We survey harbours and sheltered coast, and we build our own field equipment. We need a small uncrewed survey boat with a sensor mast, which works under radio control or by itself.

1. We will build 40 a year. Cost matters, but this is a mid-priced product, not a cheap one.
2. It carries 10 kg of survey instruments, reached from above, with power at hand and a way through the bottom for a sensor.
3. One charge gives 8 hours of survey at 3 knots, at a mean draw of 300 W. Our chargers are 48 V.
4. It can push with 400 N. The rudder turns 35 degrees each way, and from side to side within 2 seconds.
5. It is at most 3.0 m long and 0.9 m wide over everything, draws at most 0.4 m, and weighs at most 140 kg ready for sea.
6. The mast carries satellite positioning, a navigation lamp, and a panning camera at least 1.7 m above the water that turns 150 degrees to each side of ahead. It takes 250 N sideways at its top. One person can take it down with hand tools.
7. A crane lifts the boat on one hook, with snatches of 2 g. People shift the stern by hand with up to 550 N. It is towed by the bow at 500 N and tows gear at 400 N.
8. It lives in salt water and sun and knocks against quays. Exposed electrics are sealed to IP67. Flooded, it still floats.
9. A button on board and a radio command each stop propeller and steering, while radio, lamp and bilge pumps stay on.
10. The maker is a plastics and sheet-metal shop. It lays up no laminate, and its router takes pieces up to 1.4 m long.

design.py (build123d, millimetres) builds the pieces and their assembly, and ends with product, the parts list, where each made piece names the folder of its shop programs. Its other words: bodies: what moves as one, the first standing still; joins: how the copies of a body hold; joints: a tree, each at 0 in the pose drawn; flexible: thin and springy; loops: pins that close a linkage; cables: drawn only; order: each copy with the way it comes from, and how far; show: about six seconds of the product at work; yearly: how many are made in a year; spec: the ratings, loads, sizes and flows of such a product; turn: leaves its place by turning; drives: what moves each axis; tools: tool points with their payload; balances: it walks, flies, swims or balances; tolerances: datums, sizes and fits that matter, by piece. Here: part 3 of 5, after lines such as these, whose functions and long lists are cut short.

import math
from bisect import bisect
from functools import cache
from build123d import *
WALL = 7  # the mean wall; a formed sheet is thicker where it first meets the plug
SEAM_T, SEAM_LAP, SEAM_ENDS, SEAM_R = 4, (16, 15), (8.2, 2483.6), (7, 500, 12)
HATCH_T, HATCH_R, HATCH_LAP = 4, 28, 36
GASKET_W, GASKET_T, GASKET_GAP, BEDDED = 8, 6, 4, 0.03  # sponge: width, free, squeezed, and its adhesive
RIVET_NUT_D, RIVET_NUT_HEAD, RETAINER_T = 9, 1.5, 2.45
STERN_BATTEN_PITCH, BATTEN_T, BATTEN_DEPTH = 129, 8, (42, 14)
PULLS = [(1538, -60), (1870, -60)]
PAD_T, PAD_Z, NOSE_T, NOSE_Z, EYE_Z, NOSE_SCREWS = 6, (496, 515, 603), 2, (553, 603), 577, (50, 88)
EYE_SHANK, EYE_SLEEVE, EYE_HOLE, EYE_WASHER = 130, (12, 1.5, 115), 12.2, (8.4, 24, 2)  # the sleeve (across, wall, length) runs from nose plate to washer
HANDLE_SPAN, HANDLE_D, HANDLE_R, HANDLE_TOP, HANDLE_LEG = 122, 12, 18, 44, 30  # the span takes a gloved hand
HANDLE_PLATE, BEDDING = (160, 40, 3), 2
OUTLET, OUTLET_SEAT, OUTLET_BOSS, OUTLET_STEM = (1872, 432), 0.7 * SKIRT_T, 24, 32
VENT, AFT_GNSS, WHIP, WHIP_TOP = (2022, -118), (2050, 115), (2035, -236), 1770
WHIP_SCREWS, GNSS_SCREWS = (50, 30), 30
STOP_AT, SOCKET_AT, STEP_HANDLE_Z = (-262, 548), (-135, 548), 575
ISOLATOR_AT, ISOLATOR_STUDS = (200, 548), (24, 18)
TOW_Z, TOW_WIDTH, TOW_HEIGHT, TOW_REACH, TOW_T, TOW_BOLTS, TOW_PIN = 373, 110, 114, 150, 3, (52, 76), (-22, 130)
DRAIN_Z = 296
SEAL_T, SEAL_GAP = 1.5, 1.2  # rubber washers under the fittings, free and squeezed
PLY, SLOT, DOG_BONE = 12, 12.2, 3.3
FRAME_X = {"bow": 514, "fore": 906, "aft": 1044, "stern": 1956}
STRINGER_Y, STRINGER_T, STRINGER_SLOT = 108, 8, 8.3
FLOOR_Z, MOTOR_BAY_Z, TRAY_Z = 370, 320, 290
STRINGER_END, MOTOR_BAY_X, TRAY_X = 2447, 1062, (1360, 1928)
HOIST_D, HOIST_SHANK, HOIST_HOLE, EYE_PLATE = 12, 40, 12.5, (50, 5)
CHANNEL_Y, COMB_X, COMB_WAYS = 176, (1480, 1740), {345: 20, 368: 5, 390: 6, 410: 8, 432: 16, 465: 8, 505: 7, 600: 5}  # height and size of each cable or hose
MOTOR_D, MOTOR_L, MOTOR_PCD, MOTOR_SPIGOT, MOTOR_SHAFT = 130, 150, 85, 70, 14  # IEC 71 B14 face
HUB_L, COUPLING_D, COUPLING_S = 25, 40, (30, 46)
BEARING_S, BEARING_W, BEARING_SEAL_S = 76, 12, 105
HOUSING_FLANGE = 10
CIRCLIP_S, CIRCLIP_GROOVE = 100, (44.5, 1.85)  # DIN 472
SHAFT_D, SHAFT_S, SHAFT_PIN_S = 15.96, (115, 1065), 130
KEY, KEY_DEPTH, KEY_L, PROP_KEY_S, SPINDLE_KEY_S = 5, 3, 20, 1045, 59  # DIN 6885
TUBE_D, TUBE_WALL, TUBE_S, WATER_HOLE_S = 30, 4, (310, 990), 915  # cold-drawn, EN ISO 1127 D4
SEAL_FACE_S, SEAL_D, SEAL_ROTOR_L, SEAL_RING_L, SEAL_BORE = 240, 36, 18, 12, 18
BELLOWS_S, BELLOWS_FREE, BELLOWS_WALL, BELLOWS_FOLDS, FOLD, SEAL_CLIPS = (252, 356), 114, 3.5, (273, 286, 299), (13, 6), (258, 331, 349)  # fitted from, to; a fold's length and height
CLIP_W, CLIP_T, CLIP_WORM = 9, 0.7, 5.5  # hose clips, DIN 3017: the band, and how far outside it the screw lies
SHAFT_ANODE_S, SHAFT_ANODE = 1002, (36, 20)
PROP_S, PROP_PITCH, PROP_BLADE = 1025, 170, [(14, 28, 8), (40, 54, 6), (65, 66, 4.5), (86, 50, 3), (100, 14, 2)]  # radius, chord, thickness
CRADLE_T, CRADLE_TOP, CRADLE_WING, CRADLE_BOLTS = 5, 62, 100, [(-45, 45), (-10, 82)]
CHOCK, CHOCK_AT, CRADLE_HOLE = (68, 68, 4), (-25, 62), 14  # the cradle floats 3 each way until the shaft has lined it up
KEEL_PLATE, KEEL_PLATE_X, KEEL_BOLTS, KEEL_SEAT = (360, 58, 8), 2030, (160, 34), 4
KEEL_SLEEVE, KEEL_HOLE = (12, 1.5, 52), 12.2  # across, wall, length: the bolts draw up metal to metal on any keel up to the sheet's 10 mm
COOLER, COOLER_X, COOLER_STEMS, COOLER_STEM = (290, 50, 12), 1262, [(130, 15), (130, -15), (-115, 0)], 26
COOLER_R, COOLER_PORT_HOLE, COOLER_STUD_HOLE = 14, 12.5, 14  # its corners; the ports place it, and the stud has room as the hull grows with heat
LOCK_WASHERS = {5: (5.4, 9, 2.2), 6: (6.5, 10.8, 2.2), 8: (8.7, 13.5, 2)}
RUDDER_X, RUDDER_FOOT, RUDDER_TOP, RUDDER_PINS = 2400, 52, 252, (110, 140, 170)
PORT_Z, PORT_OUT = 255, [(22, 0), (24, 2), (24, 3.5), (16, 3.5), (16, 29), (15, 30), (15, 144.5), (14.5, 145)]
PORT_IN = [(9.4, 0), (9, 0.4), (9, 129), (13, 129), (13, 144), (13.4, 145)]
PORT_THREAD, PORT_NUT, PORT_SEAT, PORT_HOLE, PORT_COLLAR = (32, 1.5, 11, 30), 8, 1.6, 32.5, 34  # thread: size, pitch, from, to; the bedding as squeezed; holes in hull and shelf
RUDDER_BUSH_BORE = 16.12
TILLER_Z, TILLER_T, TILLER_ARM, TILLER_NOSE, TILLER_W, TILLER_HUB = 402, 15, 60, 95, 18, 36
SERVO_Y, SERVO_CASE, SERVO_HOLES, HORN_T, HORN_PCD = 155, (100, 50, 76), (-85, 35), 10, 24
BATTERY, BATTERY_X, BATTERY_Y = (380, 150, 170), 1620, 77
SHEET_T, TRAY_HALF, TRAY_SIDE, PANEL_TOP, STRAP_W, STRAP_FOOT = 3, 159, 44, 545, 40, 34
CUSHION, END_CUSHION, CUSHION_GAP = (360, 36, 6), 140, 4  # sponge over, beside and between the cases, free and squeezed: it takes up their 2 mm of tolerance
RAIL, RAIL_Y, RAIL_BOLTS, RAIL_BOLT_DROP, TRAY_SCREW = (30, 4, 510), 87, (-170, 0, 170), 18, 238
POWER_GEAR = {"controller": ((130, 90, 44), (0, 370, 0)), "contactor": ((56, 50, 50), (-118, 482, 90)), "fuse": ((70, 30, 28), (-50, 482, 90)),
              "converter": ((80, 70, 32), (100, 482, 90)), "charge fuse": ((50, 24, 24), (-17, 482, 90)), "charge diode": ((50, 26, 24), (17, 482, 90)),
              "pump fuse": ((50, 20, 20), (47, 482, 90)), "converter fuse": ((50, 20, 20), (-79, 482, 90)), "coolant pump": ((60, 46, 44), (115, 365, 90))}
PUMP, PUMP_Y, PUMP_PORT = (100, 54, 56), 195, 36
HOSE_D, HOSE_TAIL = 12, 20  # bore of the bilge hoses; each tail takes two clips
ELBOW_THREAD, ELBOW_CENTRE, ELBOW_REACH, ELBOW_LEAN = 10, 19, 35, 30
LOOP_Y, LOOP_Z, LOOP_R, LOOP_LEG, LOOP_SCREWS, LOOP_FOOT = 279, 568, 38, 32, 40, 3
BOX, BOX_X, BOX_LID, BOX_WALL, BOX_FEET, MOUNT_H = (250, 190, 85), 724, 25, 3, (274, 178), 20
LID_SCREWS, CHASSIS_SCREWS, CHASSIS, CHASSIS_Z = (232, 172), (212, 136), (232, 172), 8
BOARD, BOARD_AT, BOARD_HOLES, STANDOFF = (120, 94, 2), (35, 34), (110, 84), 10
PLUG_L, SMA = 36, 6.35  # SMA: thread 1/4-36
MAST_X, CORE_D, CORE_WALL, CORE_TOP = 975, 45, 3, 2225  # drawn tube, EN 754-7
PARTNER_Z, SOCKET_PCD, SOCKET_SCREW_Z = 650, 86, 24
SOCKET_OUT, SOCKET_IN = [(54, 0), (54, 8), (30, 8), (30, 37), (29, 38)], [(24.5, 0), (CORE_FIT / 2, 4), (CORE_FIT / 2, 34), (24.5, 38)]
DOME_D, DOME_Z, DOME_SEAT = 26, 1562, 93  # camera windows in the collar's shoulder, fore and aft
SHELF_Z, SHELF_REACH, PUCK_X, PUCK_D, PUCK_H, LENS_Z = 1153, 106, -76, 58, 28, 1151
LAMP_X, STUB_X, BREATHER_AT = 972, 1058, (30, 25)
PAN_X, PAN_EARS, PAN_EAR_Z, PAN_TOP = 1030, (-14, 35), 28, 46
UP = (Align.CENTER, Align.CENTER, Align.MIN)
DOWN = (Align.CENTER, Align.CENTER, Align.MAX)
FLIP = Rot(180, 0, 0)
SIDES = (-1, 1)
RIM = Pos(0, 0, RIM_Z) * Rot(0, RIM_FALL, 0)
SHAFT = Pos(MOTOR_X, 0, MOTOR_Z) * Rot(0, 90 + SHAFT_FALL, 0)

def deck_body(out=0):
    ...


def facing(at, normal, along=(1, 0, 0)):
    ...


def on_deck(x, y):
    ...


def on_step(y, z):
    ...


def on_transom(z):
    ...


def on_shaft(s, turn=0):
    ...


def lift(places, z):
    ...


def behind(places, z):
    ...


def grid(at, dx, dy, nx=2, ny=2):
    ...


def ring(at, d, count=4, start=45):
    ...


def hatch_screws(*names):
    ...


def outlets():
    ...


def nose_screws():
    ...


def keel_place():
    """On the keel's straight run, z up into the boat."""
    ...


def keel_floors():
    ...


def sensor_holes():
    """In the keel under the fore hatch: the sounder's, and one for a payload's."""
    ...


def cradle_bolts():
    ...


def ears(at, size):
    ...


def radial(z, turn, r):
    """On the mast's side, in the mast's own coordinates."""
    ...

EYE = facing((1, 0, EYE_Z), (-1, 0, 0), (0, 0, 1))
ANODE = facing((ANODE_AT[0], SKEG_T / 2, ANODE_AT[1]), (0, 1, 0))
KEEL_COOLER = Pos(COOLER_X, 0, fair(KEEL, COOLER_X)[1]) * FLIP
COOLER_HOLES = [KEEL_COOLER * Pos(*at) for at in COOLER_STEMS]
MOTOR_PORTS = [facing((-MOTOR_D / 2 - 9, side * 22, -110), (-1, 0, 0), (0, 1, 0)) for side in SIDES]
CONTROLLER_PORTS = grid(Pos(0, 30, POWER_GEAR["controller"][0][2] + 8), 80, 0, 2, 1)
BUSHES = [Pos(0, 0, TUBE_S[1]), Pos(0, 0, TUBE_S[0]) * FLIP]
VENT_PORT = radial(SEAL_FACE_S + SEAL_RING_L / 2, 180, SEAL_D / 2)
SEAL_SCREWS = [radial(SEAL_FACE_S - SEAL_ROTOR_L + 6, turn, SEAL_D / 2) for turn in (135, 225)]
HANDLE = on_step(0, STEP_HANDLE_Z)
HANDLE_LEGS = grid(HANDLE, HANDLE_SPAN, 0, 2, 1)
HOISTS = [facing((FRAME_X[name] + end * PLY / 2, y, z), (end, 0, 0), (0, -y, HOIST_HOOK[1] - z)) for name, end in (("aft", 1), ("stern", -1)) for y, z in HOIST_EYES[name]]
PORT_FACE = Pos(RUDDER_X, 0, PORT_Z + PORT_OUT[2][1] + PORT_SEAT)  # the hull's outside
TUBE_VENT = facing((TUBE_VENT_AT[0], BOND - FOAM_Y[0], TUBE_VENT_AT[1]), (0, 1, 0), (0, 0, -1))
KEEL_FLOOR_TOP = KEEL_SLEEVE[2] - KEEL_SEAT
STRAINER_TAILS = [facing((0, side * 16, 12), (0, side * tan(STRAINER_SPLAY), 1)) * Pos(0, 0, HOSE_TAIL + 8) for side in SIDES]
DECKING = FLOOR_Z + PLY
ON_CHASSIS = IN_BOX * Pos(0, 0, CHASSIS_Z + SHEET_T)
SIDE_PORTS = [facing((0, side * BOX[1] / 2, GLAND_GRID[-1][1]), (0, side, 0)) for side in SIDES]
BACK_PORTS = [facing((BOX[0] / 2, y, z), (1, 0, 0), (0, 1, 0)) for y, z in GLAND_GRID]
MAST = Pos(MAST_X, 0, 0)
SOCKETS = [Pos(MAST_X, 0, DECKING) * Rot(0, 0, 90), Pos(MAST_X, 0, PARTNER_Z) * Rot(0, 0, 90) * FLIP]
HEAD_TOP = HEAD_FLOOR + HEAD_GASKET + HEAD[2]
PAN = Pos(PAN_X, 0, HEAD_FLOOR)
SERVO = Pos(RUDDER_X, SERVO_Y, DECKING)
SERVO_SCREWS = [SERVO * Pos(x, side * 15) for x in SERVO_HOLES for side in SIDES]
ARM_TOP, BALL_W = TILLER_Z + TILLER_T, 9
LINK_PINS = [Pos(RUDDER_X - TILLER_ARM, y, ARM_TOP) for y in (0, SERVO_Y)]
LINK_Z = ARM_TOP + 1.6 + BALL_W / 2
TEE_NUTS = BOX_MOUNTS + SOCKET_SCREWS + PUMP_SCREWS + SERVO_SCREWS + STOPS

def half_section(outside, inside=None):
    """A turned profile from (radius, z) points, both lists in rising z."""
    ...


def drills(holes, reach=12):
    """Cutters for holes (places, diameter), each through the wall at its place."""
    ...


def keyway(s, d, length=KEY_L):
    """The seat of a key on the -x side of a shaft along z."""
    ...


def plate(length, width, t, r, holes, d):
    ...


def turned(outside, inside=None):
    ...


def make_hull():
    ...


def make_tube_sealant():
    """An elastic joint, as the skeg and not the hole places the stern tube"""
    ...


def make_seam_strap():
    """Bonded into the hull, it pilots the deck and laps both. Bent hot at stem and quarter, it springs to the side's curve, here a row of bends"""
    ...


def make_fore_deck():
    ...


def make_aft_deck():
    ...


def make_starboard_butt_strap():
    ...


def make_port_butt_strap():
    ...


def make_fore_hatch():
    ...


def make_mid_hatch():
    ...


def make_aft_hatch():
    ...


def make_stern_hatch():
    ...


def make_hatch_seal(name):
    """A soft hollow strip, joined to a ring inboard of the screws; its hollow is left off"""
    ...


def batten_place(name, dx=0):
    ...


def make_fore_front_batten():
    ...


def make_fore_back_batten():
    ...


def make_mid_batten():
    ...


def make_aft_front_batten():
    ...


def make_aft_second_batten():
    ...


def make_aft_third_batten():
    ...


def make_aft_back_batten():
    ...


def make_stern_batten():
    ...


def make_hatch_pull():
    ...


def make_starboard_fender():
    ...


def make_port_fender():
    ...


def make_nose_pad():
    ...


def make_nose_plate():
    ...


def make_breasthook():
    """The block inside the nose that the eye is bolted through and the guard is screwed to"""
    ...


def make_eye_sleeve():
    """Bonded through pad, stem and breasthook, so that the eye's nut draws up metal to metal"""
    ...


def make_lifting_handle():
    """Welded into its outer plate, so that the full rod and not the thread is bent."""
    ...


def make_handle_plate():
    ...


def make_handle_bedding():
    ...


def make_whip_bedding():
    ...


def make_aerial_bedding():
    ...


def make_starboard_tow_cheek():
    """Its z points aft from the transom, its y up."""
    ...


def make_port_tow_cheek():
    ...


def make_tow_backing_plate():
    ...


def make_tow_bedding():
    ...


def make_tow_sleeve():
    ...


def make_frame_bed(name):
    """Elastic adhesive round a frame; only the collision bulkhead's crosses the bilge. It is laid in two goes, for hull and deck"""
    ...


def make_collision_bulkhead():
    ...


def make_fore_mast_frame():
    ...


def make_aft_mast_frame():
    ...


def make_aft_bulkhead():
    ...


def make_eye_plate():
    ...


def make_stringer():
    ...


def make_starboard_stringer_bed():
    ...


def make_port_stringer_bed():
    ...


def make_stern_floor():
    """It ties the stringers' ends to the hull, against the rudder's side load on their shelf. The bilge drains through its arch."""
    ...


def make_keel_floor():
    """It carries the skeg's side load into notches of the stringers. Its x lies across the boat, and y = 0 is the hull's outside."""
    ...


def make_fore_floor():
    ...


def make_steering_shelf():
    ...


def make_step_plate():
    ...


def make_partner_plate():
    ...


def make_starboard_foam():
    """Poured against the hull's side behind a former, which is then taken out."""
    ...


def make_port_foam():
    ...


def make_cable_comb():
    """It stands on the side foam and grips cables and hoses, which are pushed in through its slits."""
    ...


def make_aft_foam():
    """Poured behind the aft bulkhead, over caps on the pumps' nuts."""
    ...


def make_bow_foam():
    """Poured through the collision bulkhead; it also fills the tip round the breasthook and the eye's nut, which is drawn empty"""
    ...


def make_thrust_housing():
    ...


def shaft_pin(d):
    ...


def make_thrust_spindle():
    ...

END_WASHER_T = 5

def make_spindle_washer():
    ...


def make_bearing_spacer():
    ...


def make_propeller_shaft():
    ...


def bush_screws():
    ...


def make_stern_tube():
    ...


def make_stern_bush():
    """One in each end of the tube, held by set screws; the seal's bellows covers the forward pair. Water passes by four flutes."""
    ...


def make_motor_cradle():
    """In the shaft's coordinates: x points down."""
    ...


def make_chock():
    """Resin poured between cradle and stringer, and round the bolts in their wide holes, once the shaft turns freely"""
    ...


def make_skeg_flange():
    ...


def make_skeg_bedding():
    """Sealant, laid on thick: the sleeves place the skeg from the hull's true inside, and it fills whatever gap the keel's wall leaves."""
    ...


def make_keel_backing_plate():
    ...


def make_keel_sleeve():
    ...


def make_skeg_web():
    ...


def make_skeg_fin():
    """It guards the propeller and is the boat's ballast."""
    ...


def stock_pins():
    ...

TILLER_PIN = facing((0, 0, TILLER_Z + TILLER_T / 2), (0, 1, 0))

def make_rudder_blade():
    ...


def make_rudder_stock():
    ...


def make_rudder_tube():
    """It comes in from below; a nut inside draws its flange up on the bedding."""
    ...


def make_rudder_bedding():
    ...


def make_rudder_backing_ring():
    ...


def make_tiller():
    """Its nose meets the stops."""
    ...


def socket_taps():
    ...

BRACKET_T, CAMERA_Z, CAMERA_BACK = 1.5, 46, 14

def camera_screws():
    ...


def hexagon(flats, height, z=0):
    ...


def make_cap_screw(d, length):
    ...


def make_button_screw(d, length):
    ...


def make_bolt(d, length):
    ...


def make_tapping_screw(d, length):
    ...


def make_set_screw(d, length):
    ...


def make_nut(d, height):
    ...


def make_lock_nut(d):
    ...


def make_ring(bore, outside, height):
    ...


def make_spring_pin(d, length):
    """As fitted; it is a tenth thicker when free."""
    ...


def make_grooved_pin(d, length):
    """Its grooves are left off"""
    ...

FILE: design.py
@cache
def make_rivet_nut():
    """The collar that forms under the deck is left off"""
    r, head = RIVET_NUT_D / 2, RIVET_NUT_HEAD
    return turned([(r - 1, -22), (r, -21), (r, 0), (6.5, 0), (6.5, head)], [(0, -22), (0, -20), (3, -20), (3, -9), (3.6, -9), (3.6, head)])


@cache
def make_rod(d, length):
    return turned([(d / 2, -length), (d / 2, 0)])


@cache
def make_insert(d, length):
    return turned([(d / 2 + 0.5, -length), (d / 2 + 0.5, 0)], [(d / 2, -length), (d / 2, 0)])


@cache
def make_clinch_nut(d):
    shank, body, height = {5: (3.2, 4.35, 2), 6: (4.35, 5.5, 4)}[d]
    return turned([(shank, -0.9), (shank, 0), (body, 0), (body, height)], [(d / 2, -0.9), (d / 2, height)])


@cache
def make_tee_nut():
    """The prongs in the wood are left off"""
    return turned([(4, -7.7), (4, 0), (9.5, 0), (9.5, 1.3)], [(3, -7.7), (3, 1.3)])


@cache
def make_standoff():
    with BuildPart() as post:
        add(hexagon(5.5, STANDOFF))
        Cylinder(1.5, 5, align=DOWN)
        add(drills([([Pos(0, 0, STANDOFF)], 3)], 7), mode=Mode.SUBTRACT)
    return post.part


@cache
def make_key():
    return keyway(0, 2 * KEY_DEPTH)


def make_circlip():
    with BuildPart() as clip:
        Cylinder(CIRCLIP_GROOVE[0] / 2, 1.75, align=UP)
        with Locations((0, -0.8)):
            Hole(CIRCLIP_GROOVE[0] / 2 - 3.6)
        with Locations((0, -20)):
            Box(7, 10, 6, mode=Mode.SUBTRACT)
    return clip.part


@cache
def make_shaft_seal(shaft, seat_d):
    """7 wide; the lip is drawn into the shaft that it presses on, the open side toward +z."""
    r, rim = shaft / 2, seat_d / 2
    return turned([(rim - 0.5, 0), (rim, 0.7), (rim, 6.3), (rim - 0.5, 7), (rim - 1.8, 7), (rim - 1.8, 2), (r + 2, 2), (r + 2.4, 6.6)], [(r + 1.5, 0), (r + 1.4, 2), (r - 0.3, 5), (r + 1.6, 6.6)])


@cache
def make_flanged_bush():
    return turned([(8.5, -16), (9, -15.2), (9, 0), (12, 0), (12, 1)], [(RUDDER_BUSH_BORE / 2, -16), (RUDDER_BUSH_BORE / 2, 1)])


@cache
def make_rod_end():
    with BuildPart() as body:
        Cylinder(9, 6.75)
        with BuildSketch(Plane.XZ.offset(-30)):
            Circle(5)
        extrude(amount=22.4)
        with BuildSketch(Plane.XZ.offset(-30)):
            RegularPolygon(5.5, 6, major_radius=False)
        extrude(amount=5)
        add(drills([([facing((0, 30, 0), (0, 1, 0))], 6)], 14), mode=Mode.SUBTRACT)
        Sphere(6.38, mode=Mode.SUBTRACT)
    return body.part


@cache
def make_rod_end_ball():
    with BuildPart() as ball:
        Sphere(6.35)
        Box(13, 13, BALL_W, mode=Mode.INTERSECT)
        Hole(3)
    return ball.part


@cache
def make_box_mount():
    return turned([(3, -18), (3, 0), (10, 0), (10, MOUNT_H)], [(0, -18), (0, MOUNT_H - 6), (3, MOUNT_H - 6), (3, MOUNT_H)])


@cache
def make_gland():
    with BuildPart() as gland:
        revolve(half_section([(8, -8), (8, 0), (7.6, 0), (7.6, 7), (10.6, 7), (10.6, 19), (7.6, 25)]), Axis.Z)
        add(hexagon(19, 3.5))
        Hole(4.5)
    return gland.part


@cache
def make_panel_socket(d):
    return turned([(8, -8), (8, 0), (10, 0), (10, 3), (d / 2, 3), (d / 2, 11)])


@cache
def make_plug(d, length=PLUG_L):
    """A short one is the socket's cap."""
    return turned([(0.625 * d, 4), (0.625 * d, 14), (0.55 * d, 14), (0.4 * d, length)], [(d / 2, 4), (d / 2, 11), (0, 11), (0, length)])


@cache
def make_hose_clip(d):
    """Its screw lies on the +y side, the head toward +x."""
    with BuildPart() as clip:
        Cylinder(d / 2 + CLIP_T, CLIP_W)
        with Locations(facing((0, d / 2 + CLIP_WORM, 0), (1, 0, 0), (0, 1, 0))):
            Box(2 * CLIP_WORM, CLIP_W + 2, 14)
            add(hexagon(7, 6, 7))
        Hole(d / 2)
    return clip.part


def make_eye_bolt():
    with BuildPart() as eye:
        revolve(half_section([(4, -EYE_SHANK), (4, 0), (10, 0), (10, 3), (6, 6)]), Axis.Z)
        with Locations(Pos(0, 0, 17) * Rot(90, 0, 0)):
            Torus(11.5, 3.5)
    return eye.part


@cache
def make_hoisting_eye():
    """DIN 580, with a long shank."""
    with BuildPart() as eye:
        revolve(half_section([(HOIST_D / 2, -HOIST_SHANK), (HOIST_D / 2, 0), (15, 0), (15, 4.5), (9.5, 9.5)]), Axis.Z)
        with Locations(Pos(0, 0, 27.5) * Rot(90, 0, 0)):
            Torus(21, 6)
    return eye.part


# ---------------------------------------------------------------- bought units
def make_motor_case():
    with BuildPart() as case:
        revolve(half_section([(MOTOR_D / 2 - 12, -MOTOR_L), (MOTOR_D / 2, 8 - MOTOR_L), (MOTOR_D / 2, -1), (MOTOR_D / 2 - 1, 0), (MOTOR_SPIGOT / 2, 0), (MOTOR_SPIGOT / 2, 2.5)],
                             [(0, -MOTOR_L), (0, 12 - MOTOR_L), (41, 12 - MOTOR_L), (41, -18), (MOTOR_SHAFT / 2 + 0.05, -18), (MOTOR_SHAFT / 2 + 0.05, 2.5)]), Axis.Z)
        with Locations(*MOTOR_PORTS):  # push-in ports of the water jacket
            Cylinder(7, 18, align=DOWN)
        with Locations((-MOTOR_D / 2, 0, -40)):  # terminal box
            Box(44, 56, 50)
        add(drills([(ring(Pos(), MOTOR_PCD), 6)], 14), mode=Mode.SUBTRACT)
    return case.part


def make_motor_rotor():
    with BuildPart() as rotor:
        revolve(half_section([(40, 12.1 - MOTOR_L), (40, -18.1), (MOTOR_SHAFT / 2, -18.1), (MOTOR_SHAFT / 2, COUPLING_S[0])]), Axis.Z)
        add(keyway(COUPLING_S[0] - 13, MOTOR_SHAFT), mode=Mode.SUBTRACT)
    return rotor.part


def sectors(start, span, count, inner, height):
    with BuildPart() as teeth:
        revolve(half_section([(COUPLING_D / 2, 0), (COUPLING_D / 2, height)], [(inner, 0), (inner, height)]), Axis.Z, span)
    return [teeth.part.rotate(Axis.Z, start + k * 360 / count) for k in range(count)]


@cache
def make_coupling_hub():
    with BuildPart() as hub:
        Cylinder(COUPLING_D / 2, HUB_L, align=DOWN)
        add(sectors(15, 60, 2, 12, 14))
        Hole(MOTOR_SHAFT / 2)
        with Locations((-MOTOR_SHAFT / 2, 0)):
            Box(4.6, KEY, 2 * HUB_L, mode=Mode.SUBTRACT)
        add(drills([([radial(-13, 180, COUPLING_D / 2)], 5)]), mode=Mode.SUBTRACT)
    return hub.part


def make_coupling_spider():
    with BuildPart() as spider:
        Cylinder(11.8, 16, align=UP)
        add(sectors(-15, 30, 4, 11, 16))
        Hole(9.5)
    return spider.part


def make_propeller():
    depth = SHAFT_S[1] - PROP_S
    blade = Solid.make_loft([Wire.make_ellipse(chord / 2, thick / 2, Plane((r, 0, 25), x_dir=(0, 2 * math.pi * r, -PROP_PITCH), z_dir=(1, 0, 0))) for r, chord, thick in PROP_BLADE])
    with BuildPart() as propeller:
        revolve(half_section([(15, 0), (19, 6), (19, 42), (13, depth + 10)]), Axis.Z)
        with PolarLocations(0, 3):
            add(blade)
        Cylinder(8, depth, align=UP, mode=Mode.SUBTRACT)
        with Locations((-8, 0)):
            Box(4.6, KEY, depth - 4, align=UP, mode=Mode.SUBTRACT)
        Hole(4.25)
    return propeller.part


def make_seal_ring():
    """The face seal's carbon ring, with its vent and the spigot for the bellows."""
    back, end = SEAL_FACE_S + SEAL_RING_L, SEAL_FACE_S + 2 * SEAL_RING_L
    with BuildPart() as carbon:
        revolve(half_section([(SEAL_D / 2, SEAL_FACE_S), (SEAL_D / 2, back), (TUBE_D / 2, back), (TUBE_D / 2, end)]), Axis.Z)
        with Locations(VENT_PORT):
            add(turned([(2.2, -2), (2.2, 8), (2.5, 8), (1.9, 12)]))
        add(drills([([VENT_PORT], 2.5), ([Pos(0, 0, back)], SEAL_BORE)], 13), mode=Mode.SUBTRACT)
    return carbon.part


def make_seal_bellows():
    """As fitted, and a little under the tube that it grips."""
    r, (length, height) = TUBE_D / 2 - 0.3, FOLD
    folds = [(r + up * height, s + along * length) for s in BELLOWS_FOLDS for up, along in ((0, -0.4), (1, -0.1), (1, 0.1), (0, 0.4))]
    inside = [(r, BELLOWS_S[0]), *folds, (r, BELLOWS_S[1])]
    return turned([(radius + BELLOWS_WALL, s) for radius, s in inside], inside)


def make_seal_rotor():
    """Its two O-rings, which turn with the shaft, are left off"""
    with BuildPart() as collar:
        with Locations((0, 0, SEAL_FACE_S - SEAL_ROTOR_L)):
            add(make_ring(16, SEAL_D, SEAL_ROTOR_L))
        add(drills([(SEAL_SCREWS, 5)]), mode=Mode.SUBTRACT)
    return collar.part


def make_anode():
    return turned([(28, 0), (28, 5), (16, 12)], [(4.5, 0), (4.5, 4), (8, 4), (8, 12)])


HORN_Z = ARM_TOP - HORN_T - DECKING


def make_servo_case():
    middle = sum(SERVO_HOLES) / 2
    with BuildPart() as case:
        with BuildSketch(Plane.XY.offset(HORN_Z - 6)):
            with Locations((middle, 0)):
                RectangleRounded(*SERVO_CASE[:2], 5)
        extrude(amount=-SERVO_CASE[2])
        with Locations((middle, 0)):
            Box(SERVO_HOLES[1] - SERVO_HOLES[0] + 16, SERVO_CASE[1], 5, align=UP)
        add(drills([([SERVO.inverse() * at for at in SERVO_SCREWS], 6.6), ([Pos(0, 0, HORN_Z - 6)], 12.1)], 14), mode=Mode.SUBTRACT)
    return case.part


def make_servo_output():
    with BuildPart() as output:
        revolve(half_section([(6, HORN_Z - 20), (6, HORN_Z - 5.5), (16, HORN_Z - 5.5), (16, HORN_Z), (4.98, HORN_Z), (4.98, HORN_Z + 3)]), Axis.Z)
        add(drills([(ring(Pos(0, 0, HORN_Z), HORN_PCD), 4)], 6), mode=Mode.SUBTRACT)
    return output.part


@cache
def make_battery():
    with BuildPart() as battery:
        Box(*BATTERY, align=UP)
        fillet(edges(), 6)
        with Locations(*grid(Pos(0, 0, BATTERY[2]), 200, 0, 2, 1)):  # recesses of its folding handles
            Box(40, 110, 24, mode=Mode.SUBTRACT)
        with Locations(*grid(Pos(BATTERY[0] / 2 - 30, 0, BATTERY[2]), 0, 104, 1, 2)):  # terminals
            Cylinder(9, 14, align=UP)
    return battery.part


def module(size, screw, ear=4):
    """A cased unit with an ear at each end."""
    with BuildPart() as unit:
        Box(*size, align=UP)
        fillet(edges().filter_by(Axis.Z), 4)
        add(plate(size[0] + 28, min(size[1] - 8, 30), ear, 4, ears(Pos(), size), 1.1 * screw))
    return unit.part


def make_power_unit(name):
    size = length, width, height = POWER_GEAR[name][0]
    with BuildPart() as unit:
        add(module(size, 5))
        with Locations(*grid(Pos(0, 0, height), length - 20, 0, 2, 1)):  # terminals, or the pump's ports
            Cylinder(6, 8, align=UP)
        if name == "controller":
            with Locations(*CONTROLLER_PORTS):  # of its cold plate
                Cylinder(7, 8, align=DOWN)
        if name == "converter":
            with Locations((0, 0, height)), GridLocations(9, 0, 4, 1):  # fins
                Box(5, width, 20, mode=Mode.SUBTRACT)
    return unit.part


PUMP_OUTLET = facing((0, PUMP[1] / 2, PUMP_PORT), (0, 1, 0))


@cache
def make_pump():
    with BuildPart() as pump:
        add(module(PUMP, 6, 5))
        with Locations(PUMP_OUTLET):
            Cylinder(8, ELBOW_THREAD, align=UP)
        with Locations((0, 0, PUMP[2])):  # inlet
            Cylinder(HOSE_D / 2, HOSE_TAIL, align=UP)
    return pump.part


@cache
def make_hose_elbow():
    tail = facing((0, 0, -ELBOW_CENTRE), (1, 0, 0), (0, 1, 0))
    with BuildPart() as elbow:
        Cylinder(11, ELBOW_CENTRE + 8, align=DOWN)
        with Locations(tail):
            Cylinder(HOSE_D / 2, ELBOW_REACH, align=UP)
            Cylinder(HOSE_D / 2 - 1.5, ELBOW_REACH, align=UP, mode=Mode.SUBTRACT)
        Cylinder(8, ELBOW_THREAD + 2, align=DOWN, mode=Mode.SUBTRACT)
        Cylinder(5, ELBOW_CENTRE + 5, align=DOWN, mode=Mode.SUBTRACT)
    return elbow.part


@cache
def make_vented_loop():
    """Its foot lies on z = 0 and its y points up; the valve on its crown lets air in and breaks a siphon."""
    legs = [facing((side * LOOP_R, 0, PUMP_PORT), (0, -1, 0)) for side in SIDES]
    with BuildPart() as loop:
        add(plate(LOOP_SCREWS + 16, 24, LOOP_FOOT, 4, grid(Pos(), LOOP_SCREWS, 0, 2, 1), 4.5))
        Box(5, LOOP_R - 6, PUMP_PORT + 3, align=(Align.CENTER, Align.MIN, Align.MIN))
        with BuildSketch(Plane(legs[1])):
            Circle(HOSE_D / 2 + 2)
            Circle(HOSE_D / 2 - 1.5, mode=Mode.SUBTRACT)
        revolve(axis=Axis.Z, revolution_arc=180)
        with Locations(*legs):
            add(make_ring(HOSE_D - 3, HOSE_D, LOOP_LEG))
        with Locations(facing((0, LOOP_R + 5, PUMP_PORT), (0, 1, 0))):
            Cylinder(5.5, 12, align=UP)
    return loop.part


def make_float_switch():
    with BuildPart() as switch:
        Box(22, 36, 22, align=UP)
        with GridLocations(0, 10, 1, 3):
            Box(30, 4, 12, mode=Mode.SUBTRACT)
    return switch.part


VENT_TAIL = facing((26, 0, 11), (1, 0, 0), (0, 1, 0))


def make_tube_vent():
    with BuildPart() as vent:
        Box(30, 30, 4, align=UP)
        with Locations(VENT_TAIL):
            add(turned([(6, -40), (8, -38), (8, -14), (2.2, -14), (2.2, 0)]))
    return vent.part


def make_keel_cooler():
    length, width, t = COOLER
    with BuildPart() as cooler:
        with BuildSketch():
            RectangleRounded(length, width, COOLER_R)
        extrude(amount=t)
        fillet(edges().group_by(Axis.Z)[-1], 8)
        with Locations(*COOLER_STEMS):  # two ports and a stud
            Cylinder(6, COOLER_STEM, align=DOWN)
    return cooler.part


def make_cooler_bedding():
    """Sealant, laid on thick so that the hull can move on the bronze; the nuts are tightened once it has cured"""
    return plate(*COOLER[:2], BEDDING, COOLER_R, COOLER_STEMS, 12)


def make_strainer():
    """Its tails pass either side of the shaft. It unclips from its bonded base to be cleared; both are drawn as one"""
    with BuildPart() as strainer:
        Box(26, 54, 16, align=UP)
        with Locations(*STRAINER_TAILS):
            Cylinder(HOSE_D / 2, HOSE_TAIL + 8, align=DOWN)
        with Locations(*grid(Pos(), 0, 9, 1, 5)):
            Box(30, 4, 12, mode=Mode.SUBTRACT)
    return strainer.part


@cache
def make_outlet():
    """A skin fitting under a clam-shell hood; its boss passes the fender and seats on the hull."""
    with BuildPart() as fitting:
        with BuildSketch():
            Ellipse(26, 15)
        extrude(amount=2)
        add(Solid.make_loft([Wire.make_ellipse(a, b, Plane.XY.offset(z)) for a, b, z in ((25, 13, 2), (22, 11, 8), (12, 5, 13))]))
        Cylinder(OUTLET_BOSS / 2, OUTLET_SEAT - SEAL_GAP, align=DOWN)
        Cylinder(8, OUTLET_STEM, align=DOWN)
        add(drills([([Pos(0, 0, -14)], 10)], 22) + drills([([facing((15, 0, 5), (1, 0, 0), (0, 1, 0))], 6)], 15), mode=Mode.SUBTRACT)
    return fitting.part


def make_drain_plug():
    return turned([(8, -24), (8, 0), (14, 0), (14, 3), (9, 3), (9, 9)])


def make_transducer():
    return turned([(10, -26), (10, 0), (26, 0), (26, 6), (20, 12)])


def make_sensor_port():
    return turned([(10, -26), (10, 0), (20, 0), (20, 2), (16, 4)])


def make_deck_vent():
    with BuildPart() as vent:
        with Locations(on_deck(*VENT)):
            add(turned([(80, -6), (80, 3), (72, 6), (45, 10), (20, 11)]))
        add(deck_body(0.1), mode=Mode.SUBTRACT)
        with Locations(on_deck(*VENT)):
            add(turned([(22.9, -24), (22.9, 4)], [(18, -24), (18, 4)]))
    return vent.part


@cache
def make_gnss_aerial():
    with BuildPart() as puck:
        Cylinder(PUCK_D / 2, PUCK_H, align=UP)
        fillet(edges().group_by(Axis.Z)[-1], 14)
        add(drills([(grid(Pos(), 0, GNSS_SCREWS, 1, 2), 4)], 10), mode=Mode.SUBTRACT)
    return puck.part


RATCHET_Z = 30


def make_whip_base():
    with BuildPart() as base:
        add(plate(64, 42, 6, 6, grid(Pos(), *WHIP_SCREWS), 5.5))
        with BuildSketch(Plane.YZ.offset(-16)):
            SlotCenterPoint((0, RATCHET_Z / 2 + 8), (0, RATCHET_Z), 30)
            with Locations((0, 10)):
                Rectangle(30, 12)
        extrude(amount=32)
        with Locations((0, 0, 12)):
            Box(18, 40, 50, align=UP, mode=Mode.SUBTRACT)
        add(drills([([facing((0, 0, RATCHET_Z), (1, 0, 0), (0, 1, 0))], 10)], 20), mode=Mode.SUBTRACT)
    return base.part


def make_whip_swivel():
    with BuildPart() as swivel:
        with Locations(Rot(0, 90, 0)):
            Cylinder(15, 18)
            Cylinder(5, 36)
            with Locations((0, 0, 18)):
                Cylinder(9, 6, align=UP)
        with Locations((22, 0, 0)):  # the ratchet's lever
            Box(4, 10, 22, align=DOWN)
        revolve(half_section([(8, 8), (8, 17), (16, 21), (16, 26), (12.7, 26), (12.7, 42)]), Axis.Z)  # stud 1"-14
    return swivel.part


def whip_pivot():
    return Pos((on_deck(*WHIP) * Pos(0, 0, 1.7 + RATCHET_Z)).position)


def make_whip_foot():
    return turned([(16, 26), (16, 44), (9, 50)], [(12.7, 26), (12.7, 44), (0, 44), (0, 50)])


def make_whip_ferrule():
    return turned([(7.5, 50), (7.5, 136)])


def make_whip_rod():
    top = WHIP_TOP - whip_pivot().position.Z
    return turned([(7.5, 136), (6, top - 22), (7.5, top - 22), (7.5, top - 3), (5, top)])


def make_stop_button():
    with BuildPart() as button:
        revolve(half_section([(10.5, -42), (10.5, -16), (11, -16), (11, 0), (15, 0), (15, 7), (9, 7), (9, 11), (16, 12), (16, 18), (11, 22)]), Axis.Z)
    return button.part


def make_charging_socket():
    return turned([(10.5, -30), (10.5, -16), (11, -16), (11, 0), (16, 0), (16, 3), (14, 3), (14, 15), (12, 17)])


def make_isolator():
    """Its body lies behind the panel, its key outside."""
    with BuildPart() as switch:
        revolve(half_section([(22, -47), (25, -44), (25, -WALL), (11, -WALL), (11, 8), (7, 8), (7, 14)]), Axis.Z)
        Box(20, 5, 30, align=UP)
        with Locations(*grid(Pos(0, 0, -47), *ISOLATOR_STUDS)):  # the drive's pole below, the converter's above
            Cylinder(6, 8, align=DOWN)
    return switch.part


def make_box():
    length, width, height = BOX
    with BuildPart() as box:
        with BuildSketch():
            RectangleRounded(length, width, 9)
        extrude(amount=height)
        offset(amount=-BOX_WALL, openings=faces().sort_by(Axis.Z)[-1])
        with GridLocations(*LID_SCREWS, 2, 2):
            Cylinder(6.5, height, align=UP)
        with GridLocations(*CHASSIS_SCREWS, 2, 2):
            Cylinder(5, CHASSIS_Z, align=UP)
        add(plate(BOX_FEET[0] + 18, width + 4, BOX_WALL, 6, grid(Pos(), *BOX_FEET), 6.6))
        add(drills([(BACK_PORTS + SIDE_PORTS, 16), (grid(Pos(0, 0, CHASSIS_Z), *CHASSIS_SCREWS), 4)], 6) + drills([(grid(Pos(0, 0, height), *LID_SCREWS), 4)]), mode=Mode.SUBTRACT)
    return box.part


def make_box_lid():
    with BuildPart() as lid:
        with BuildSketch():
            RectangleRounded(*BOX[:2], 9)
        extrude(amount=BOX_LID)
        offset(amount=-BOX_WALL, openings=faces().sort_by(Axis.Z)[0])
        with GridLocations(*LID_SCREWS, 2, 2):
            Cylinder(6.5, BOX_LID, align=UP)
            Hole(2.25)
    return lid.part

def make_pan_servo_case():
    middle = sum(PAN_EARS) / 2
    with BuildPart() as case:
        with Locations((middle, 0, 1)):
            Box(41, 20, PAN_TOP - 7, align=UP)
        with Locations((middle, 0, PAN_EAR_Z)):
            Box(55, 18, 2.5, align=UP)
        add(drills([([Pos(x, 0, PAN_EAR_Z) for x in PAN_EARS], 3.2), ([Pos(0, 0, PAN_TOP - 6)], 6.1)], 8), mode=Mode.SUBTRACT)
    return case.part


def make_pan_servo_output():
    with BuildPart() as output:
        revolve(half_section([(3, PAN_TOP - 14), (3, PAN_TOP - 5.5), (10.5, PAN_TOP - 5.5), (10.5, PAN_TOP)]), Axis.Z)
        add(drills([(grid(Pos(0, 0, PAN_TOP), 0, 14, 1, 2), 3)], 6), mode=Mode.SUBTRACT)
    return output.part


def make_pan_camera():
    back = CAMERA_BACK - BRACKET_T
    with BuildPart() as camera:
        with BuildSketch(Plane.YZ.offset(back)):
            with Locations((0, CAMERA_Z)):
                RectangleRounded(30, 30, 4)
        extrude(amount=-22)
        with Locations(facing((back - 22, 0, CAMERA_Z), (-1, 0, 0), (0, 1, 0))):
            Cylinder(8, 15, align=UP)
        add(drills([(camera_screws(), 3)], 8), mode=Mode.SUBTRACT)
    return camera.part


@cache
def make_bullet_camera():
    return turned([(9.5, -26), (9.5, 2), (7, 2), (5, 3)])


@cache
def make_camera_dome():
    with BuildPart() as dome:
        with BuildSketch(Plane.XZ):
            Circle(DOME_D / 2)
            Circle(DOME_D / 2 - 2, mode=Mode.SUBTRACT)
            Rectangle(DOME_D, DOME_D, align=Align.MIN, mode=Mode.INTERSECT)
        revolve(axis=Axis.Z)
    return dome.part


def make_compass():
    with BuildPart() as compass:
        Box(24, 30, 16, align=UP)
    return compass.part


def make_lamp_body():
    with BuildPart() as lamp:
        revolve(half_section([(6, -12), (6, 0), (26, 0), (26, 5)]), Axis.Z)
        with Locations((20, 0)):
            Box(20, 30, 5, align=UP)
        with Locations((38, 0)):
            Box(24, 34, 24, align=UP)
        fillet(edges().group_by(Axis.Z)[-1], 5)
    return lamp.part


def make_lamp_lens():
    with BuildPart() as lens:
        Cylinder(25, 26, align=UP)
        fillet(edges().group_by(Axis.Z)[-1], 13)
    return lens.part


def make_stub_aerial():
    return turned([(6, -12), (6, 0), (12, 0), (12, 47), (9, 51)])


def make_breather():
    return turned([(4, -12), (4, 0), (7, 0), (7, 7), (5, 9)])


if __name__ == "__main__":
    hatch_top, bed = GASKET_GAP + HATCH_T, BEDDING - 0.3
    washers = lift(hatch_screws("fore"), hatch_top + 0.2) + lift(hatch_screws("mid", "aft", "stern"), hatch_top + 0.02)  # the fore hatch forms a little thick
    sealed = lambda places: lift(places, (SEAL_GAP - SEAL_T) / 2)
    frame_at = lambda name: Plane.YZ.offset(FRAME_X[name]).location
    tow, keel, rudder = on_transom(TOW_Z) * Pos(0, 0, bed - 0.1), keel_place(), Pos(RUDDER_X, 0, 0)
    tow_pin = tow * facing((0, *TOW_PIN), (1, 0, 0), (0, 1, 0))
    whip, aft_gnss, shelf_gnss = on_deck(*WHIP), on_deck(*AFT_GNSS), MAST * Pos(PUCK_X, 0, SHELF_Z)
    link = facing((RUDDER_X - TILLER_ARM, SERVO_Y / 2, LINK_Z), (0, 1, 0))
    pulls, eye_seat = [on_deck(*at) for at in PULLS], EYE * Pos(0, 0, PAD_T - EYE_SLEEVE[2]) * FLIP
    standoffs = grid(ON_CHASSIS * Pos(*BOARD_AT), *BOARD_HOLES)
    step_fittings = [on_step(*STOP_AT), on_step(*SOCKET_AT)]
    isolator, head_fittings = on_step(*ISOLATOR_AT), [Pos(x, 0, HEAD_TOP) for x in (LAMP_X, STUB_X)]
    camera = PAN * Pos(0, 0, PAN_TOP)
    motor_screws, link_screws = ring(on_shaft(HOUSING_FLANGE + CRADLE_T), MOTOR_PCD), lift(LINK_PINS, 1.6 + BALL_W)
    spindle_screw, propeller_screw, anode_screw = on_shaft(COUPLING_S[1] - END_WASHER_T) * FLIP, on_shaft(SHAFT_S[1] + 10), ANODE * Pos(0, 0, 4)
    locked = lambda d: Pos(0, 0, LOCK_WASHERS[d][2])
    keel_bolts, battery_z = lift(grid(keel, *KEEL_BOLTS, 3, 2), KEEL_FLOOR_TOP + SHEET_T), TRAY_Z + SHEET_T
    cushions = ([Pos(BATTERY_X, side * RAIL_Y, battery_z + BATTERY[2] + CUSHION_GAP / 2) for side in SIDES]
                + [facing((BATTERY_X, 2 * k * BATTERY_Y, TRAY_Z + TRAY_SIDE - CUSHION[1] / 2), (0, 1, 0)) for k in (-1, 1, 0)])
    end_cushions = [facing((BATTERY_X + end * (BATTERY[0] + CUSHION_GAP) / 2, side * RAIL_Y, battery_z + BATTERY[2] / 2), (end, 0, 0), (0, 0, 1)) for side in SIDES for end in SIDES]
    mast_screws = [SOCKETS[0] * at for at in socket_taps()] + [SOCKETS[1] * at for at in lift(socket_taps(), CORE_D / 2 + 16 - SOCKET_OUT[2][0])]
    assembly = Compound(children=[
        Pos() * make_hull(),  # Hull-1
        Pos() * make_fore_deck(),  # Fore deck-1
        Pos() * make_aft_deck(),  # Aft deck-1
        Pos() * make_port_butt_strap(),  # Port butt strap-1
        Pos() * make_starboard_butt_strap(),  # Starboard butt strap-1
        *[RIM * Pos(0, 0, (SEAM_LAP[1] - SEAM_LAP[0]) / 2) * turn * make_seam_strap() for turn in (FLIP, Rot())],  # Seam strap
        Pos() * make_fore_hatch(),  # Fore hatch-1
        Pos() * make_mid_hatch(),  # Mid hatch-1
        Pos() * make_aft_hatch(),  # Aft hatch-1
        Pos() * make_stern_hatch(),  # Stern hatch-1
        Pos() * make_hatch_seal("fore"),  # Fore hatch seal-1
        Pos() * make_hatch_seal("mid"),  # Mid hatch seal-1
        Pos() * make_hatch_seal("aft"),  # Aft hatch seal-1
        Pos() * make_hatch_seal("stern"),  # Stern hatch seal-1
        batten_place("fore front") * make_fore_front_batten(),  # Fore front batten-1
        batten_place("fore back") * make_fore_back_batten(),  # Fore back batten-1
        batten_place("mid") * make_mid_batten(),  # Mid batten-1
        batten_place("aft front") * make_aft_front_batten(),  # Aft front batten-1
        batten_place("aft second") * make_aft_second_batten(),  # Aft second batten-1
        batten_place("aft third") * make_aft_third_batten(),  # Aft third batten-1
        batten_place("aft back") * make_aft_back_batten(),  # Aft back batten-1
        *[batten_place("stern", dx) * make_stern_batten() for dx in (0, STERN_BATTEN_PITCH)],  # Stern batten
        *[at * make_rivet_nut() for at in hatch_screws()],  # Rivet nut
        *[at * make_ring(6, 12, RETAINER_T) for at in lift(hatch_screws(), RIVET_NUT_HEAD)],  # Screw retainer
        *[at * make_ring(6, 17, SEAL_T) for at in lift(pulls, hatch_top + SEAL_GAP - SEAL_T)],  # Sealing washer
        *[at * make_ring(6.4, 18, 1.6) for at in washers],  # Hatch washer
        *[at * make_button_screw(6, 25) for at in lift(washers, 1.6)],  # Hatch screw
        *[at * make_hatch_pull() for at in lift(pulls, hatch_top + SEAL_GAP)],  # Hatch pull
        *[at * make_ring(6.4, 12, 1.6) for at in behind(pulls, -GASKET_GAP + 0.02)],  # Pull washer
        *[at * make_lock_nut(6) for at in behind(pulls, -GASKET_GAP + 1.62)],  # Pull nut
        Pos() * make_port_fender(),  # Port fender-1
        Pos() * make_starboard_fender(),  # Starboard fender-1
        Pos() * make_nose_pad(),  # Nose pad-1
        Pos() * make_nose_plate(),  # Nose plate-1
        Pos() * make_breasthook(),  # Breasthook-1
        EYE * Pos(0, 0, PAD_T + NOSE_T) * make_eye_bolt(),  # Towing eye-1
        eye_seat * FLIP * make_eye_sleeve(),  # Eye sleeve-1
        eye_seat * make_ring(*EYE_WASHER),  # Eye washer-1
        eye_seat * Pos(0, 0, EYE_WASHER[2]) * make_lock_nut(8),  # Eye nut-1
        *[at * make_tapping_screw(4.2, 32) for at in lift(nose_screws(), PAD_T + NOSE_T)],  # Nose screw
        HANDLE * make_lifting_handle(),  # Lifting handle-1
        *[at * make_handle_bedding() for at in lift([HANDLE], bed - BEDDING) + behind([HANDLE], WALL - 0.1)],  # Handle bedding
        *[at * make_handle_plate() for at in lift([HANDLE], bed) + behind([HANDLE], WALL + BEDDING - 0.2)],  # Handle plate
        *[at * make_lock_nut(HANDLE_D) for at in behind(HANDLE_LEGS, WALL + BEDDING - 0.2 + HANDLE_PLATE[2])],  # Handle nut
        *[at * make_outlet() for at in lift(outlets(), OUTLET_SEAT)],  # Bilge outlet
        *[at * make_ring(16, OUTLET_BOSS, SEAL_T) for at in sealed(outlets())],  # Outlet seal
        *[at * make_nut(16, 8) for at in behind(outlets() + [on_transom(DRAIN_Z)], WALL + 0.02)],  # Skin nut
        on_transom(DRAIN_Z) * Pos(0, 0, SEAL_GAP) * make_drain_plug(),  # Drain plug-1
        *[at * make_ring(16, 28, SEAL_T) for at in sealed([on_transom(DRAIN_Z)])],  # Plug seal
        sensor_holes()[0] * make_transducer(),  # Depth transducer-1
        sensor_holes()[1] * make_sensor_port(),  # Sensor port-1
        *[at * make_nut(20, 18) for at in behind(sensor_holes(), WALL + 0.02)],  # Transducer nut
        KEEL_COOLER * make_cooler_bedding(),  # Cooler bedding-1
        KEEL_COOLER * Pos(0, 0, BEDDING) * make_keel_cooler(),  # Keel cooler-1
        *[at * make_ring(13, 24, 2.5) for at in behind(COOLER_HOLES, WALL)],  # Cooler washer
        *[at * make_nut(12, 10.8) for at in behind(COOLER_HOLES, WALL + 2.5)],  # Cooler nut
        Pos() * make_deck_vent(),  # Deck vent-1
        aft_gnss * Pos(0, 0, bed - BEDDING) * make_aerial_bedding(),  # Aerial bedding-1
        *[at * make_gnss_aerial() for at in (aft_gnss * Pos(0, 0, bed), shelf_gnss)],  # GNSS aerial
        *[at * make_button_screw(4, 16) for at in behind(grid(aft_gnss, 0, GNSS_SCREWS, 1, 2), WALL + 0.12)],  # Deck aerial screw
        *[at * make_button_screw(4, 12) for at in behind(grid(shelf_gnss, 0, GNSS_SCREWS, 1, 2), 5)],  # Shelf aerial screw
        whip * Pos(0, 0, bed - BEDDING) * make_whip_bedding(),  # Whip bedding-1
        whip * Pos(0, 0, bed) * make_whip_base(),  # Whip mount-1
        whip_pivot() * make_whip_swivel(),  # Whip swivel-1
        whip_pivot() * make_whip_foot(),  # Whip foot-1
        whip_pivot() * make_whip_ferrule(),  # Whip ferrule-1
        whip_pivot() * make_whip_rod(),  # Whip aerial-1
        *[at * make_button_screw(5, 25) for at in lift(grid(whip, *WHIP_SCREWS), bed + 6)],  # Whip screw
        *[at * make_ring(5.3, 10, 1) for at in behind(grid(whip, *WHIP_SCREWS), WALL + 0.02)],  # Whip washer
        *[at * make_lock_nut(5) for at in behind(grid(whip, *WHIP_SCREWS), WALL + 1.02)],  # Whip nut
        step_fittings[0] * Pos(0, 0, SEAL_GAP) * make_stop_button(),  # Emergency stop button-1
        step_fittings[1] * Pos(0, 0, SEAL_GAP) * make_charging_socket(),  # Charging socket-1
        isolator * Pos(0, 0, -SEAL_GAP) * make_isolator(),  # Isolator switch-1
        *[at * make_ring(22, 30, SEAL_T) for at in sealed(step_fittings + behind([isolator], WALL))],  # Panel seal
        *[at * make_nut(22, 3) for at in behind(step_fittings, WALL) + [isolator]],  # Panel nut
        tow * make_port_tow_cheek(),  # Port tow cheek-1
        tow * make_starboard_tow_cheek(),  # Starboard tow cheek-1
        tow * Pos(0, 0, 0.2 - BEDDING) * make_tow_bedding(),  # Tow bedding-1
        on_transom(TOW_Z) * Pos(0, 0, -WALL - SHEET_T) * make_tow_backing_plate(),  # Tow backing plate-1
        *[at * make_bolt(8, 30) for at in lift(grid(tow, *TOW_BOLTS), TOW_T)],  # Tow bracket bolt
        *[at * make_lock_nut(8) for at in behind(grid(on_transom(TOW_Z), *TOW_BOLTS), WALL + SHEET_T)],  # Tow bracket nut
        tow_pin * make_tow_sleeve(),  # Tow sleeve-1
        *[tow_pin * turn * Pos(0, 0, TOW_WIDTH / 2) * make_ring(10.5, 20, 2) for turn in (Rot(), FLIP)],  # Tow pin washer
        tow_pin * Pos(0, 0, TOW_WIDTH / 2 + 2) * make_bolt(10, 130),  # Tow pin-1
        tow_pin * FLIP * Pos(0, 0, TOW_WIDTH / 2 + 2) * make_lock_nut(10),  # Tow pin nut-1

        frame_at("bow") * make_collision_bulkhead(),  # Collision bulkhead-1
        frame_at("fore") * make_fore_mast_frame(),  # Fore mast frame-1
        frame_at("aft") * make_aft_mast_frame(),  # Aft mast frame-1
        frame_at("stern") * make_aft_bulkhead(),  # Aft bulkhead-1
        frame_at("bow") * make_frame_bed("bow"),  # Collision bulkhead bed-1
        frame_at("fore") * make_frame_bed("fore"),  # Fore mast frame bed-1
        frame_at("aft") * make_frame_bed("aft"),  # Aft mast frame bed-1
        frame_at("stern") * make_frame_bed("stern"),  # Aft bulkhead bed-1
        *[at * make_hoisting_eye() for at in lift(HOISTS, EYE_PLATE[1])],  # Hoisting eye
        *[at * make_eye_plate() for at in HOISTS + behind(HOISTS, PLY)],  # Eye plate
        *[at * make_lock_nut(HOIST_D) for at in behind(HOISTS, PLY + EYE_PLATE[1])],  # Hoisting nut
        *[Pos(0, side * STRINGER_Y) * make_stringer() for side in SIDES],  # Stringer
        Pos() * make_port_stringer_bed(),  # Port stringer bed-1
        Pos() * make_starboard_stringer_bed(),  # Starboard stringer bed-1
        *[at * Plane.YZ.location * make_keel_floor() for at in keel_floors()],  # Keel floor
        Plane.YZ.offset(STRINGER_END).location * make_stern_floor(),  # Stern floor-1
        Pos(0, 0, FLOOR_Z) * make_fore_floor(),  # Fore floor-1
        Pos(0, 0, FLOOR_Z) * make_steering_shelf(),  # Steering shelf-1
        Pos(MAST_X, 0, FLOOR_Z) * make_step_plate(),  # Step plate-1
        Pos(MAST_X, 0, PARTNER_Z) * make_partner_plate(),  # Partner plate-1
        *[at * make_tee_nut() for at in behind(TEE_NUTS, PLY)],  # Tee nut
        Pos() * make_port_foam(),  # Port foam-1
        Pos() * make_starboard_foam(),  # Starboard foam-1
        *[Pos(x, 0) * Rot(0, 0, turn) * Plane.YZ.location * make_cable_comb() for x in COMB_X for turn in (180, 0)],  # Cable comb
        Pos() * make_aft_foam(),  # Aft foam-1
        Pos() * make_bow_foam(),  # Bow foam-1

        SHAFT * make_motor_case(),  # Propulsion motor-1
        SHAFT * make_motor_rotor(),  # Motor rotor-1
        *[at * make_key() for at in (on_shaft(COUPLING_S[0] - 13) * Pos(KEY_DEPTH - MOTOR_SHAFT / 2, 0), on_shaft(SPINDLE_KEY_S) * Pos(KEY_DEPTH - MOTOR_SHAFT / 2, 0), on_shaft(PROP_KEY_S) * Pos(KEY_DEPTH - 8, 0))],  # Key
        *[at * make_coupling_hub() for at in (on_shaft(COUPLING_S[0]), on_shaft(COUPLING_S[1]) * FLIP)],  # Coupling hub
        on_shaft(COUPLING_S[0]) * make_coupling_spider(),  # Coupling spider-1
        on_shaft(COUPLING_S[0]) * radial(-13, 180, MOTOR_SHAFT / 2 + KEY - KEY_DEPTH + 10) * make_set_screw(5, 10),  # Hub set screw-1
        on_shaft(COUPLING_S[1]) * FLIP * make_spindle_washer(),  # Spindle washer-1
        spindle_screw * make_ring(*LOCK_WASHERS[5]),  # Small lock washer-1
        spindle_screw * locked(5) * make_cap_screw(5, 16),  # Spindle screw-1
        SHAFT * make_thrust_housing(),  # Thrust housing-1
        SHAFT * make_thrust_spindle(),  # Thrust spindle-1
        SHAFT * make_bearing_spacer(),  # Bearing spacer-1
        *[on_shaft(BEARING_S + k * BEARING_W) * make_ring(20, 27, BEARING_W) for k in (0, 1)],  # Bearing inner ring
        *[on_shaft(BEARING_S + k * BEARING_W) * make_ring(27.1, 42, BEARING_W) for k in (0, 1)],  # Bearing outer ring
        on_shaft(CIRCLIP_S + 0.05) * make_circlip(),  # Circlip-1
        on_shaft(BEARING_SEAL_S) * make_shaft_seal(28, 42),  # Bearing seal-1
        SHAFT * make_motor_cradle(),  # Motor cradle-1
        *[at * make_ring(*LOCK_WASHERS[6]) for at in motor_screws + link_screws],  # Lock washer
        *[at * locked(6) * make_cap_screw(6, 25) for at in motor_screws],  # Motor screw
        *[SHAFT * Pos(0, side * (STRINGER_Y - (STRINGER_T + CHOCK[2]) / 2)) * make_chock() for side in SIDES],  # Chock
        *[at * make_bolt(8, 35) for at in behind(cradle_bolts(), STRINGER_T + CHOCK[2] + CRADLE_T)],  # Cradle bolt
        *[at * make_ring(8.4, 23, 4) for at in cradle_bolts()],  # Cradle washer
        *[at * make_lock_nut(8) for at in lift(cradle_bolts(), 4)],  # Cradle nut
        SHAFT * make_propeller_shaft(),  # Propeller shaft-1
        SHAFT * shaft_pin(-28) * make_spring_pin(6, 28),  # Shaft pin-1
        SHAFT * make_stern_tube(),  # Stern tube-1
        Pos() * make_tube_sealant(),  # Tube sealant-1
        *[SHAFT * at * make_stern_bush() for at in BUSHES],  # Stern bush
        *[SHAFT * at * make_set_screw(3, 4) for at in bush_screws()],  # Bush screw
        SHAFT * make_seal_ring(),  # Shaft seal-1
        SHAFT * make_seal_bellows(),  # Seal bellows-1
        SHAFT * make_seal_rotor(),  # Seal rotor-1
        *[SHAFT * at * make_set_screw(5, 10) for at in lift(SEAL_SCREWS, (SHAFT_D - SEAL_D) / 2 + 10)],  # Rotor set screw
        *[on_shaft(s, 135) * make_hose_clip(TUBE_D - 0.6 + 2 * BELLOWS_WALL) for s in SEAL_CLIPS],  # Bellows clip
        TUBE_VENT * make_tube_vent(),  # Tube vent-1
        on_shaft(SHAFT_ANODE_S) * make_ring(SHAFT_D, *SHAFT_ANODE),  # Shaft anode-1
        on_shaft(PROP_S) * make_propeller(),  # Propeller-1
        *[at * make_ring(*LOCK_WASHERS[8]) for at in (propeller_screw, anode_screw, *keel_bolts)],  # Large lock washer
        propeller_screw * locked(8) * make_bolt(8, 25),  # Propeller screw-1
        keel * Pos(0, 0, -KEEL_SEAT - KEEL_PLATE[2]) * make_skeg_flange(),  # Skeg flange-1
        keel * Pos(0, 0, -KEEL_SEAT) * make_skeg_bedding(),  # Skeg bedding-1
        *[at * make_keel_sleeve() for at in lift(keel_bolts, -SHEET_T - KEEL_SLEEVE[2])],  # Keel sleeve
        *[at * make_keel_backing_plate() for at in lift(keel_floors(), KEEL_FLOOR_TOP)],  # Keel backing plate
        *[at * locked(8) * make_bolt(8, 65) for at in keel_bolts],  # Keel bolt
        Pos() * make_skeg_web(),  # Skeg web-1
        Pos() * make_skeg_fin(),  # Skeg fin-1
        ANODE * make_anode(),  # Anode-1
        anode_screw * locked(8) * make_cap_screw(8, 16),  # Anode screw-1

        rudder * make_rudder_blade(),  # Rudder blade-1
        rudder * make_rudder_stock(),  # Rudder stock-1
        *[rudder * at * Pos(0, 0, -11) * make_grooved_pin(5, 22) for at in stock_pins()],  # Blade pin
        rudder * Pos(0, 0, PORT_Z) * make_rudder_tube(),  # Rudder tube-1
        PORT_FACE * Pos(0, 0, -(PORT_SEAT + BEDDING) / 2) * make_rudder_bedding(),  # Rudder bedding-1
        PORT_FACE * Pos(0, 0, WALL) * make_rudder_backing_ring(),  # Rudder backing ring-1
        PORT_FACE * Pos(0, 0, WALL + SHEET_T) * make_nut(PORT_THREAD[0], PORT_NUT),  # Rudder tube nut-1
        rudder * Pos(0, 0, FLOOR_Z) * make_ring(2 * PORT_OUT[-2][0], PORT_COLLAR, PLY),  # Rudder tube sealant-1
        *[rudder * at * make_flanged_bush() for at in (Pos(0, 0, PORT_Z) * FLIP, Pos(0, 0, PORT_Z + PORT_IN[2][1]))],  # Rudder bush
        *[rudder * Pos(0, 0, PORT_Z + PORT_IN[2][1] + 8 + 7 * k) * FLIP * make_shaft_seal(16, 2 * PORT_IN[3][0]) for k in (0, 1)],  # Rudder seal
        rudder * Pos(0, 0, TILLER_Z - 2) * make_ring(16.3, 36, 2),  # Thrust washer-1
        rudder * make_tiller(),  # Tiller-1
        rudder * TILLER_PIN * Pos(0, 0, -17.5) * make_spring_pin(5, 35),  # Tiller pin-1
        SERVO * make_servo_case(),  # Rudder servo-1
        SERVO * make_servo_output(),  # Servo output-1
